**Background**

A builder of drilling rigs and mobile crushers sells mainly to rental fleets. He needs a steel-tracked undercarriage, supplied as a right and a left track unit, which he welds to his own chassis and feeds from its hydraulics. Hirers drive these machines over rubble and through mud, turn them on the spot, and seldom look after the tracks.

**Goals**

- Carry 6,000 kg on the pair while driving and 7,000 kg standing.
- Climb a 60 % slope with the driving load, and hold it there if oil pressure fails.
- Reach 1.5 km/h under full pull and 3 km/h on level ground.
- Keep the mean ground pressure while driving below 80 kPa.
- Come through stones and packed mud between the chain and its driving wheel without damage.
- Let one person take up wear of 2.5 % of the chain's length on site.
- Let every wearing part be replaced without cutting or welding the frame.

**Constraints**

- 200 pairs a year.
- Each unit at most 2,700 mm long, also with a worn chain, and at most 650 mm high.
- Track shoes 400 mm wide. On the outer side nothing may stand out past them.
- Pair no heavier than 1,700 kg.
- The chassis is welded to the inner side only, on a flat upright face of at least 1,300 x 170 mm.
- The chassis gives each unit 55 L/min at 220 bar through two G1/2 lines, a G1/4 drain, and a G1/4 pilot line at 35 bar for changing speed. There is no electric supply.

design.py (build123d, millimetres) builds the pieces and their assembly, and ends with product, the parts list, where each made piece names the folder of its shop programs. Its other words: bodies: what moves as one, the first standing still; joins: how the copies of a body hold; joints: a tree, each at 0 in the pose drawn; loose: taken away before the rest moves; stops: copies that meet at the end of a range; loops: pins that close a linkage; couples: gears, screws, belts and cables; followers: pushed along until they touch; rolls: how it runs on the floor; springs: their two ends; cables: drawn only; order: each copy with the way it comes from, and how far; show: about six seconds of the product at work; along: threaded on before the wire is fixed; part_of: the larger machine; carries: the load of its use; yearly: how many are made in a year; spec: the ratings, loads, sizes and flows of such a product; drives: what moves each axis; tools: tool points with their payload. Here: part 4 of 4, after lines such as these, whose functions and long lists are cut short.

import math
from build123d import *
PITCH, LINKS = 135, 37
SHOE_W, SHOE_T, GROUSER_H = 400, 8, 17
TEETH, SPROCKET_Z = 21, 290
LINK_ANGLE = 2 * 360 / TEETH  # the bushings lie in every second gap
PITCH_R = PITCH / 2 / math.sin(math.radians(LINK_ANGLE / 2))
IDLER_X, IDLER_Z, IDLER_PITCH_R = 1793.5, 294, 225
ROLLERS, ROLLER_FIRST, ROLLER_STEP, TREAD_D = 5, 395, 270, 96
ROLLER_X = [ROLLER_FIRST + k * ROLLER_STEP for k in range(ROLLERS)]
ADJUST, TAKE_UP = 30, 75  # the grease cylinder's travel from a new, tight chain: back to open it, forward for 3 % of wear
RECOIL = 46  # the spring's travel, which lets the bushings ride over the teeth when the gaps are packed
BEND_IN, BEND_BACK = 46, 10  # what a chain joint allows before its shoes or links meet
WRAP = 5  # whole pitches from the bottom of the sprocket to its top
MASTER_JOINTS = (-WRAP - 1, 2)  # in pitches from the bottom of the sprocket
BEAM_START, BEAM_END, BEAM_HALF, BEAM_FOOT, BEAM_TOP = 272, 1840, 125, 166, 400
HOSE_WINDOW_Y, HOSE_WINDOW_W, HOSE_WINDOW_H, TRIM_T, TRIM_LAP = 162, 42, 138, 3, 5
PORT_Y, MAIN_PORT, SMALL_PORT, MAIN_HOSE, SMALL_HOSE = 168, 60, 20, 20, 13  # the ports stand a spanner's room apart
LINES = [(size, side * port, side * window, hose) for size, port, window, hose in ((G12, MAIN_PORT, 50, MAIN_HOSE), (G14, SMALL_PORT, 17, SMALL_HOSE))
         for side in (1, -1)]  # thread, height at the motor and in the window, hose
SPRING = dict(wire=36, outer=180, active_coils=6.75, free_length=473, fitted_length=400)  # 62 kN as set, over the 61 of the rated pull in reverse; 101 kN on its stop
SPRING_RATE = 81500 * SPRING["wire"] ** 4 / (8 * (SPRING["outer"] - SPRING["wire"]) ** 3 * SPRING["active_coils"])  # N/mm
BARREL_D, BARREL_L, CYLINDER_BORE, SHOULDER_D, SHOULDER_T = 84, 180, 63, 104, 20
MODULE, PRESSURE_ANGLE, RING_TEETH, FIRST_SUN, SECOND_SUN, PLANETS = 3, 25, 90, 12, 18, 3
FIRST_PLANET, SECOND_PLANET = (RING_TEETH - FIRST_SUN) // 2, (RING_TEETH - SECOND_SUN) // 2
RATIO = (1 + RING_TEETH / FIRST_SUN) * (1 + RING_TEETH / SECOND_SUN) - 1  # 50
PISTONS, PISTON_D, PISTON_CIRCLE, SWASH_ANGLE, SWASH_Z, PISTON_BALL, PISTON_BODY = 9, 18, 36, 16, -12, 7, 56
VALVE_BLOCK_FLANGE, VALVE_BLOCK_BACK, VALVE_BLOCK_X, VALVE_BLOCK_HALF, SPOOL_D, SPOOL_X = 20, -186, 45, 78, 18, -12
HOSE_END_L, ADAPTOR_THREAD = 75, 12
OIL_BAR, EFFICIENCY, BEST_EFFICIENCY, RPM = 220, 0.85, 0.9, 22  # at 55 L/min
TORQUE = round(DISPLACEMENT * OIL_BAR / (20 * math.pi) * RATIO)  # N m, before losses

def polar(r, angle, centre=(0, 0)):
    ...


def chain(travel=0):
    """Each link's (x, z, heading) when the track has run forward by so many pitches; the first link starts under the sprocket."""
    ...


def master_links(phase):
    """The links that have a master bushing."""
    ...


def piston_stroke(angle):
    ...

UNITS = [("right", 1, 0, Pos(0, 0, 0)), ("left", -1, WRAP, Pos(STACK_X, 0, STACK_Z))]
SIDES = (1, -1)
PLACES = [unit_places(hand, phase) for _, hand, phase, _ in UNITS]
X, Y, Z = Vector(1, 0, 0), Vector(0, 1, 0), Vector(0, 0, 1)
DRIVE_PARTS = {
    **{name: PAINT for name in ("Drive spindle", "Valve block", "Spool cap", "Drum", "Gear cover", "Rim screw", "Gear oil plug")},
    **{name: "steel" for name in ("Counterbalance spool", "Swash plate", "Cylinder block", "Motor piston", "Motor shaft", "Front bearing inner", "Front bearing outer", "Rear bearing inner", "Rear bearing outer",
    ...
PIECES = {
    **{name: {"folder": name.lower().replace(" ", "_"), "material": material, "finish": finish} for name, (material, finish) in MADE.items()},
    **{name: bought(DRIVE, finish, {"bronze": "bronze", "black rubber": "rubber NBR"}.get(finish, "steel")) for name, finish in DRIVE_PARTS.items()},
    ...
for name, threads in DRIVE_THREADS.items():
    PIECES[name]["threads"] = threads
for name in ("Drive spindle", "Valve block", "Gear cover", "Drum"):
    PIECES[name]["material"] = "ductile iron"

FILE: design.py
class Unit:
    """Bodies, joints, joins and the order of assembly of one side."""

    def __init__(self, index):
        self.index, (self.name, self.hand, self.phase, self.place) = index, UNITS[index]
        self.chain, self.masters = chain(self.phase), master_links(self.phase)
        self.inward, self.outer_wall = Y * self.hand, f"{self.name.capitalize()} outer wall"
        self.inner = 0 if self.hand > 0 else 1  # which of two copies lies on the inner side
        self.bodies, self.joints, self.couples, self.followers = {}, [], [], []
        self.add_drive()
        self.add_wheels()
        self.add_chain()
        moving = {copy for copies in self.bodies.values() for copy in copies}
        self.bodies = {self.named("frame"): [copy for copy in self.all(*PIECES) if copy not in moving], **self.bodies}

    def all(self, *pieces):
        return [f"{piece}-{sum(len(p[piece]) for p in PLACES[:self.index]) + k + 1}" for piece in pieces for k in range(len(PLACES[self.index][piece]))]

    def one(self, piece, k=0):
        return self.all(piece)[k]

    def share(self, piece, k, of):
        """The copies of a piece that belong to the k-th of so many like groups."""
        copies = self.all(piece)
        return copies[k * len(copies) // of:(k + 1) * len(copies) // of]

    def seal(self, kind, k):
        """Lapped ring and rubber ring of one half of a face seal."""
        return [self.one(f"{kind} seal ring", k), self.one(f"{kind} seal rubber", k)]

    def named(self, body):
        return f"{self.name} {body}"

    def point(self, x, y, z):
        return self.place.position + Vector(x, y, z)

    def origin(self, piece, k=0):
        return self.place.position + PLACES[self.index][piece][k].position

    def joint(self, body, copies, on, at, kind="hinge", axis=Y, **more):
        self.bodies[self.named(body)] = copies
        self.joints.append({"name": self.named(body), "type": kind, "on": self.named(on), "moves": self.named(body), "at": at, "axis": axis, **more})

    def gear(self, follows, drive, ratio, *between):
        self.couples.append({"follows": self.named(follows), "drive": self.named(drive), "ratio": ratio, "between": list(between), "unit": True})

    def add_drive(self):
        one, axis = self.one, self.origin("Drum")
        self.joint("sprocket", self.all("Drum", "Sprocket", "Sprocket screw", "Main bearing outer", "Gear cover", "Cover O-ring", "Rim screw", "Gear oil plug", "Drum seal ring", "Drum seal rubber"), "frame", axis)
        self.joint("carrier", self.all("Carrier", "First needle bearing", "Carrier ring"), "frame", axis)
        self.joint("motor", self.all("Motor shaft", "Cylinder block", "Brake disc", "Front bearing inner", "Rear bearing inner"), "frame", axis)
        first_turns = (1 + RING_TEETH / SECOND_SUN) * RING_TEETH / FIRST_PLANET
        for k in range(PLANETS):
            self.joint(f"second planet {k + 1}", [one("Second planet", k)], "frame", self.origin("Second planet", k))
            self.joint(f"first planet {k + 1}", [one("First planet", k)], "carrier", self.origin("First planet", k))
            self.gear(f"second planet {k + 1}", "sprocket", RING_TEETH / SECOND_PLANET, one("Second planet", k), one("Drum"))
            self.gear(f"first planet {k + 1}", "sprocket", first_turns, one("First planet", k), one("Drum"))
        # The second sun is the carrier and the first sun the motor's shaft; the last ratio has the carrier's own turning in it.
        self.gear("carrier", "second planet 1", -SECOND_PLANET / SECOND_SUN, one("Carrier"), one("Second planet"))
        self.gear("motor", "first planet 1", -RATIO / first_turns, one("Motor shaft"), one("First planet"))
        for k, piston in enumerate(self.all("Motor piston")):
            drawn = piston_stroke(k * 360 / PISTONS)
            self.joint(f"piston {k + 1}", [piston], "motor", self.origin("Motor piston", k), "slide", -self.inward, range=[piston_stroke(180) - drawn - 0.1, piston_stroke(0) - drawn + 0.1])
            self.followers.append({"joint": self.named(f"piston {k + 1}"), "between": [piston, one("Swash plate")], "toward": 1})

    def add_wheels(self):
        for k in range(ROLLERS):
            turning = [self.one("Roller shell", k), self.one("Roller plug", k), *self.share("Roller bush", k, ROLLERS), *self.seal("Roller", 4 * k), *self.seal("Roller", 4 * k + 2)]
            self.joint(f"roller {k + 1}", turning, "frame", self.origin("Roller shell", k))
        axis, seals = self.origin("Idler wheel"), self.all("Idler seal ring", "Idler seal rubber")
        # Grease trapped behind the valve holds the adjuster. It goes on forward by TAKE_UP as the chain wears, which a new chain doesn't allow
        self.joint("adjuster", self.all("Grease cylinder", "Spring seat", "Recoil spring", "Tie rod nut", "Tie rod pin", "Gland", "Gland screw", "Wiper"), "frame", self.origin("Gland"), "slide", X, range=[-ADJUST, 0], holds_by="load")
        self.joint("recoil", self.all("Yoke", "Yoke screw", "Spring retainer", "Retainer screw", "Slide block", "Idler axle", "Axle pin", "Idler plug", "Idler O-ring") + seals[1::2], "adjuster",
                   self.origin("Spring retainer"), "slide", X, range=[-RECOIL, 0])
        self.joint("idler", self.all("Idler wheel", "Idler bush") + seals[0::2], "recoil", axis)

    def joint_piece(self, kind, k, ahead):
        """The bushing or the pin of link k, whose joint is that of the link so far ahead."""
        joints = [(link + ahead) % LINKS for link in range(k + 1)]
        if joints[-1] in self.masters:
            return self.one(f"Master {kind}", self.masters.index(joints[-1]))
        return self.one(f"Track {kind}", sum(joint not in self.masters for joint in joints) - 1)

    def bushing(self, k):
        return self.joint_piece("bushing", k, 0)

    def pin(self, k):
        return self.joint_piece("pin", k, 1)

    def spacers(self, k):
        ahead = (k + 1) % LINKS
        return self.share("Master spacer", self.masters.index(ahead), len(self.masters)) if ahead in self.masters else []

    def add_chain(self):
        """Each link hangs on the pin of the one before; the last pin closes the loop."""
        for k, (x, z, heading) in enumerate(self.chain):
            copies = [c for piece in ("Left link", "Right link", "Shoe", "Chain seal", "Shoe bolt", "Shoe nut") for c in self.share(piece, k, LINKS)]
            copies += [self.bushing(k), self.pin(k), *self.spacers(k)]
            bend = short_way(heading - (self.chain[k - 1][2] if k else -(self.phase + 0.5) * LINK_ANGLE))
            self.joint(f"link {k + 1}", copies, f"link {k}" if k else "sprocket", self.point(x, 0, z), range=[bend - (BEND_IN if k else LINK_ANGLE + 0.5), bend + BEND_BACK], limp=True)

    def joins(self):
        one, every = self.one, self.all
        walls = [one("Inner wall"), one(self.outer_wall)][::self.hand]  # at +y, at -y
        welds = [(one("End plate"), other) for other in every("Roof", "Drive plate", "Left drive plate", "Guard band", "Gusset") + every("Cover lug")[3:]]
        welds += [(one("Guard band"), other) for other in every("Drive plate", "Left drive plate") + every("Cover lug")[:3]]
        welds += [(one("Inner wall"), other) for other in every("Gusset", "Gusset weld", "Inner end weld")] + [(one(self.outer_wall), one("Outer end weld"))]
        welds += [(one("Bulkhead"), one("Rod socket"))]
        welds += [(one(part), rib) for k, part in enumerate(("End plate", "Bulkhead")) for rib in self.share("Cross rib", k, 2)]
        for s, side_wall in enumerate(walls):
            strip, front, middle = (one(piece, s) for piece in ("Roller strip", "Front guard", "Middle guard"))
            welds += [(side_wall, other) for other in (strip, one("Fork cap", s), *every("Bulkhead", "Diaphragm", "Cross rib", "End plate", "Roof"))]
            welds += [(side_wall, one(piece, s)) for piece in ("Guide bar", "Guide angle", "Strip weld", "Roof weld")]
            welds += [(front, one("Front rub strip", s)), (middle, one("Middle rub strip", s)), (one("Skid leg", s), one("Leg weld", s))]
            for k, guard in enumerate((middle, front)):
                welds += [pair for rib, foot in zip(self.share("Guard rib", 2 * s + k, 4), self.share("Guard foot", 2 * s + k, 4)) for pair in ((guard, foot), (guard, rib), (rib, foot))]
            welds += [(one("Skid leg", s), one("Roof")), (one("Skid leg", s), one("Skid bed")), (one("Skid cheek", s), one("Skid"))]
        pressed = [(one("Tie rod pin"), one("Grease cylinder")), (one("Spring seat"), one("Grease cylinder")), (one("Wiper"), one("Gland"))]
        # In the bought drive, the valve plate is dowelled and the tie rings are bolted
        pressed += [(one("Drive spindle"), part) for part in every("Post ring", "Shaft seal", "Spindle seal rubber")]
        pressed += [every("Valve block", "Valve plate"), every("Carrier", "Carrier ring"), every("Drum", "Drum seal rubber")]
        for end in range(2 * ROLLERS):
            shell, collar = one("Roller shell", end // 2), one("Roller collar", end)
            pressed += [(one("Roller bush", end), shell), (one("Roller seal rubber", 2 * end), shell), (one("Roller seal rubber", 2 * end + 1), collar),
                        (one("Roller pin", end), collar), (one("Roller pin", end), one("Roller shaft", end // 2))]
        for end in range(2):
            wheel, block = one("Idler wheel"), one("Slide block", end)
            pressed += [(one("Idler bush", end), wheel), (one("Idler seal rubber", 2 * end), wheel), (one("Idler seal rubber", 2 * end + 1), block), (one("Axle pin", end), block), (one("Axle pin", end), one("Idler axle"))]
        pressed += [pair for kind in ("Roller", "Idler", "Drum", "Spindle") for pair in zip(every(f"{kind} seal ring"), every(f"{kind} seal rubber"))]
        for k in range(LINKS):
            for link in (one("Left link", k), one("Right link", k)):
                pressed += [(self.bushing(k), link), (self.pin(k), link)]
        return [[*pair, "weld"] for pair in welds] + [[*pair, "press"] for pair in pressed]  # the welds are MAG fillets

    def built(self, name, steps, way, travel):
        """Builds a group aside, and brings it in."""
        return [{"group": self.named(name), "steps": steps}, put(["@" + self.named(name)], way, travel)]

    def frame_order(self):
        one, every, inner, outer, inward = self.one, self.all, self.inner, 1 - self.inner, self.inward
        side = lambda wall_name, s, way: [put(every(wall_name)), put([one("Roller strip", s)], -Z, 30), put([one("Guide angle", s)], way, 90), put([one("Guide bar", s)], way, 90)]
        bulkhead = [put(every("Bulkhead")), put(every("Rod socket"), X, 70)]
        steps = [*side("Inner wall", inner, -inward), *self.built("bulkhead", bulkhead, -inward, 80), put(every("Cross rib", "Diaphragm"), -inward, 80),
                 *self.built("outer side", side(self.outer_wall, outer, inward), -inward, 80),
                 put(every("End plate"), -X, 30), put(every("Roof"), Z, 70), put(every("Fork cap"), Z, 50), put(every("Gusset"), inward, 90),
                 put(every("Drive plate", "Left drive plate"), -X, 30), put(every("Guard band"), inward, 120), put(every("Cover lug"), inward, 30),
                 put(every("Skid leg"), Z, 40), put(every("Skid bed"), Z, 30)]
        steps += [put([one(bead, s) for bead in ("Strip weld", "Roof weld", "Leg weld")], Y * way, 50) for s, way in enumerate(SIDES)]
        return steps + [put(every("Outer end weld"), -inward, 20), put(every("Gusset weld"), X, 100), put(every("Inner end weld"), X, 100)]

    def hub_order(self, kind, wheel, shaft, ends, pins, k=0, of=1):
        """Bushes, shaft, seals, end pieces and cross pins of a roller or of the idler."""
        steps = [put([self.one(wheel, k)])]  # the oil goes in last, before the plug
        steps += [put([bush], Y * side, 90) for bush, side in zip(self.share(f"{kind} bush", k, of), SIDES)]
        steps += [put([self.one(shaft, k)], Y, 220)]
        for s, side in enumerate(SIDES):
            steps += [put(self.seal(kind, 4 * k + 2 * s + half), Y * side, 90) for half in range(2)]
            steps += [put([self.one(f"{kind} O-ring", 2 * k + s)], Y * side, 50), put([self.one(ends, 2 * k + s)], Y * side, 80)]
        return steps + [put(self.share(pins, k, of), Z, 110)]

    def tensioner_order(self):
        one, every = self.one, self.all
        idler = self.hub_order("Idler", "Idler wheel", "Idler axle", "Slide block", "Axle pin") + [put([one("Idler plug", s)], Y * side, 20) for s, side in enumerate(SIDES)]
        gland = [put(every("Gland")), put(every("Wiper"), -X, 20)]
        rod = [put(every("Piston rod")), put(every("Wear ring"), X, 50), put(every("Piston packing"), X, 30), *self.built("gland", gland, -X, 220), put(every("Grease valve"), -X, 40)]
        return [put(every("Grease cylinder")), put(every("Spring seat"), X, 500), put(every("Recoil spring"), X, 480), put(every("Spring retainer"), X, 120), put(every("Tie rod nut"), X, 50), put(every("Tie rod pin"), Y, 110),
                *self.built("piston rod", rod, -X, 150), put(every("Gland screw"), -X, 40), put(every("Yoke"), X, 60), put(every("Retainer screw"), X, 60),
                *self.built("idler", idler, X, 200), put(every("Yoke screw"), -X, 60)]

    def links(self, start, end):
        """The links between two places, in pitches from the bottom of the sprocket."""
        return [(k + self.phase) % LINKS for k in range(start, end)]

    def strand(self, links):
        """A length of chain, greased and pressed together from its last link back; a master pin follows on the frame."""
        one, steps = self.one, []
        for k in reversed(links):
            seals = self.share("Chain seal", k, LINKS)
            cheeks = [put([one(piece, k)], Y * side, 50) for piece, side in zip(("Left link", "Right link"), SIDES)]
            steps += [put([self.bushing(k)], Y, 130)]
            if k == links[-1]:
                steps += cheeks + [put([ring], -Y * side, 20) for rings in (seals, self.spacers(k)) for ring, side in zip(rings, SIDES)]
            else:
                steps += [put([self.pin(k)], Y, 130)] + [put([seal], Y * side, 40) for seal, side in zip(seals, SIDES)] + cheeks
        for s, side in enumerate(SIDES):
            steps += [put([c for k in links for c in self.share("Shoe nut", 2 * k + s, 2 * LINKS)], Y * side, 50)]
        return steps

    def drive_order(self):
        """The drive comes to its plate with the sprocket and the short length of chain."""
        every, inward = self.all, self.inward
        drive = [put(every(*DRIVE_PARTS)), put(every("Sprocket"), -inward, 190), put(every("Sprocket screw"), -inward, 190), *self.strand(self.links(*MASTER_JOINTS))]
        return [*self.built("drive", drive, -inward, 330), put(every("Drive screw"), inward, 150), put(every("Window trim"), X, 30),
                {"put": every("Main hose end", "Pilot hose end"), "path": [X * 20, inward * 70]}]

    def chain_order(self):
        """The long length over the idler, the two master pins, the shoes."""
        steps = self.built("long chain", self.strand(self.links(MASTER_JOINTS[1], LINKS + MASTER_JOINTS[0])), X, 2050)
        steps += [put(self.all("Master pin"), -self.inward, 270)]
        for k in self.links(-2, LINKS - 2):
            steps += [put([self.one("Shoe", k)], outward(self.chain[k][2]), 40), put(self.share("Shoe bolt", k, LINKS), outward(self.chain[k][2]), 60)]
        return steps

    def order(self):
        one, every, inward = self.one, self.all, self.inward
        steps = self.frame_order()
        for k in range(ROLLERS):
            roller = self.hub_order("Roller", "Roller shell", "Roller shaft", "Roller collar", "Roller pin", k, ROLLERS) + [put([one("Roller plug", k)], Z, 40)]
            steps += self.built(f"roller {k + 1}", roller, -Z, 90)
        steps += [put(every("Roller screw"), -Z, 70)]
        for s, side in enumerate(SIDES):
            for k, kind in enumerate(("Middle", "Front")):
                guard = [put([one(f"{kind} guard", s)]), put(self.share("Guard foot", 2 * s + k, 4), Z, 20), put(self.share("Guard rib", 2 * s + k, 4), Y * side, 50), put([one(f"{kind} rub strip", s)], -Y * side, 20)]
                steps += self.built(f"{kind.lower()} guard {s + 1}", guard, Y * side, 70)
        steps += [put(every("Guard screw"), -Z, 40)]
        steps += self.built("skid", [put(every("Skid")), put(every("Skid cheek"), Z, 30)], Z, 60) + [put(every("Skid screw"), Z, 60)]
        for k, way in enumerate((Z, -Z)):  # the liners and their screws come in through the fork's open end
            steps += [{"put": self.share(piece, k, 2), "path": [way * 20, X * 280]} for piece in ("Guide liner", "Liner screw")]
        steps += self.built("idler with tensioner", self.tensioner_order(), X, 960) + [put(every("Rod set screw"), -inward, 130)]
        steps += self.drive_order() + self.chain_order()
        return steps + [put(every("Motor cover"), inward, 30), put(every("Cover bolt"), inward, 30), put(every("Access plate"), -inward, 90), put(every("Access screw"), -inward, 90)]

    def hoses(self):
        """They run from the motor through the window and on to the host, with no joint between."""
        # They are drawn as far as the window
        way = lambda port, window: [(VALVE_BLOCK_X + HOSE_END_L, PORT_Y, port), (BEAM_START + TRIM_T, HOSE_WINDOW_Y, window)]
        return [{"d": d, "finish": "black rubber", "through": [[self.named("frame"), self.point(x, self.hand * y, SPROCKET_Z + z), X] for x, y, z in way(port, window)]} for _, port, window, d in LINES]

    def running(self, travel):
        """The joints' values when the track has run forward by so many pitches."""
        turns = [travel * LINK_ANGLE] + [short_way(drawn[2] - now[2]) for drawn, now in zip(self.chain, chain(self.phase + travel))]
        values = {"sprocket": turns[0], "idler": travel * 2 * math.degrees(math.asin(PITCH / 2 / IDLER_PITCH_R))}
        values |= {f"roller {k + 1}": math.degrees(travel * PITCH / (TREAD_D / 2)) for k in range(ROLLERS)}
        values |= {f"link {k + 1}": short_way(turns[k + 1] - turns[k]) for k in range(LINKS)}
        return {self.named(joint): value for joint, value in values.items()}


def short_way(angle):
    return (angle + 180) % 360 - 180


def outward(heading):
    x, z = polar(1, heading - 90)
    return Vector(x, 0, z)


def put(copies, way=None, travel=0):
    return {"put": copies, **({"from": way, "travel": travel} if travel else {})}


def show():
    steps = 6  # to a pitch
    travels = [k / steps for k in (*range(1, WRAP * steps + 1), *reversed(range(WRAP * steps)))]
    moves = [{"move": {"roll": travel * PITCH, "unstack": 0} | right.running(travel) | left.running(-travel), "seconds": 0.45 / steps, "steady": True} for travel in travels]
    for joint, value in (("recoil", -RECOIL), ("recoil", 0), ("adjuster", -ADJUST), ("adjuster", 0)):
        moves.append({"move": {"unstack": 0} | {unit.named(joint): value for unit in PAIR}, "seconds": 0.4})
    return moves


PAIR = right, left = Unit(0), Unit(1)
PAYLOAD, STANDING_LOAD = 6000, 7000  # kg on the pair
IDLER_LOAD = max(2 * 1000 * TORQUE / PITCH_R, SPRING_RATE * (SPRING["free_length"] - SPRING["fitted_length"] + RECOIL))  # N: both runs when the drive stalls in reverse, or the spring on its stop
GREASE_BAR = round(10 * IDLER_LOAD / (math.pi * CYLINDER_BORE**2 / 4))

product = {
    "name": "Steel crawler side units, 6 t pair",
    "yearly": 200,
    "part_of": "tracked carrier machine",
    "pieces": PIECES,
    "bodies": right.bodies | left.bodies,
    "joins": right.joins() + left.joins(),
    "joints": [  # no slide joins the units: the left one only lies on the right one, and a crane lifts it off
        {"name": "unstack", "type": "slide", "on": "right frame", "moves": "left frame", "at": left.point(ROLLER_X[2], 0, 0), "axis": Z, "range": [0, 300], "loose": True},
        *right.joints, *left.joints],
    "rolls": {"along": X, "wheels": []},  # it runs on the shoes of its ground run, and no wheel meets the floor
    "loops": [{"between": [unit.named(f"link {LINKS}"), unit.named("link 1")], "at": unit.origin("Left link"), "axis": Y} for unit in PAIR],
    "couples": right.couples + left.couples,
    "followers": right.followers + left.followers,
    "stops": [stop for unit in PAIR for stop in (
        {"joint": unit.named("recoil"), "at": 0, "between": unit.all("Spring retainer", "Tie rod nut")},
        {"joint": unit.named("recoil"), "at": -RECOIL, "between": unit.all("Spring retainer", "Grease cylinder")},
        {"joint": unit.named("adjuster"), "at": -ADJUST, "between": unit.all("Grease cylinder", "Piston rod")})],
    "springs": [{"copy": unit.one("Recoil spring"), "from": [unit.named("adjuster"), unit.origin("Recoil spring")], "to": [unit.named("recoil"), unit.origin("Spring retainer")]} for unit in PAIR],
    # Torque and speed are those of the first speed; the second has half the stroke, half the torque and 44 rpm.
    "drives": [{"joint": unit.named("sprocket"), "by": unit.all("Drive spindle", "Drum"), "rated": round(EFFICIENCY * TORQUE), "peak": round(BEST_EFFICIENCY * TORQUE), "speed": RPM * 6, "brake": True} for unit in PAIR],
    "tools": [{"on": unit.one("Inner wall"), "at": unit.point(ROLLER_X[2], unit.hand * BEAM_HALF, IDLER_Z), "payload_kg": PAYLOAD / 2} for unit in PAIR],
    # There are no electrics. The host's pump, relief valve, spring-centred valves and stop button feed each valve block:
    # A and B, G1/2, 220 bar and 55 L/min, to the counterbalance spool and the motor; the shifted spool lets their pressure lift the parking brake.
    # Case drain, G1/4, 2 bar, to the tank. Pilot, G1/4, 35 bar, to the tilt piston for the second speed.
    "cables": right.hoses() + left.hoses(),
    "order": right.order() + left.built("unit", left.order(), Z, 100),
    "show": show(),
    # The host is welded to the inner wall alone.
    "carries": [{"on": right.all("Inner wall"), "newtons": round(9.81 * STANDING_LOAD / 2)}],
    "spec": {
        "grams": 1350000,
        "size": [None, SHOE_W, None],
        "mates": [[unit.one("Valve block"), port] for unit in PAIR for port in ("G1/2", "G1/4")],
        "loads": [{"joint": right.named("sprocket"), "newton_metres": TORQUE}, {"in": right.one("Grease cylinder"), "bar": GREASE_BAR}],
    },
}
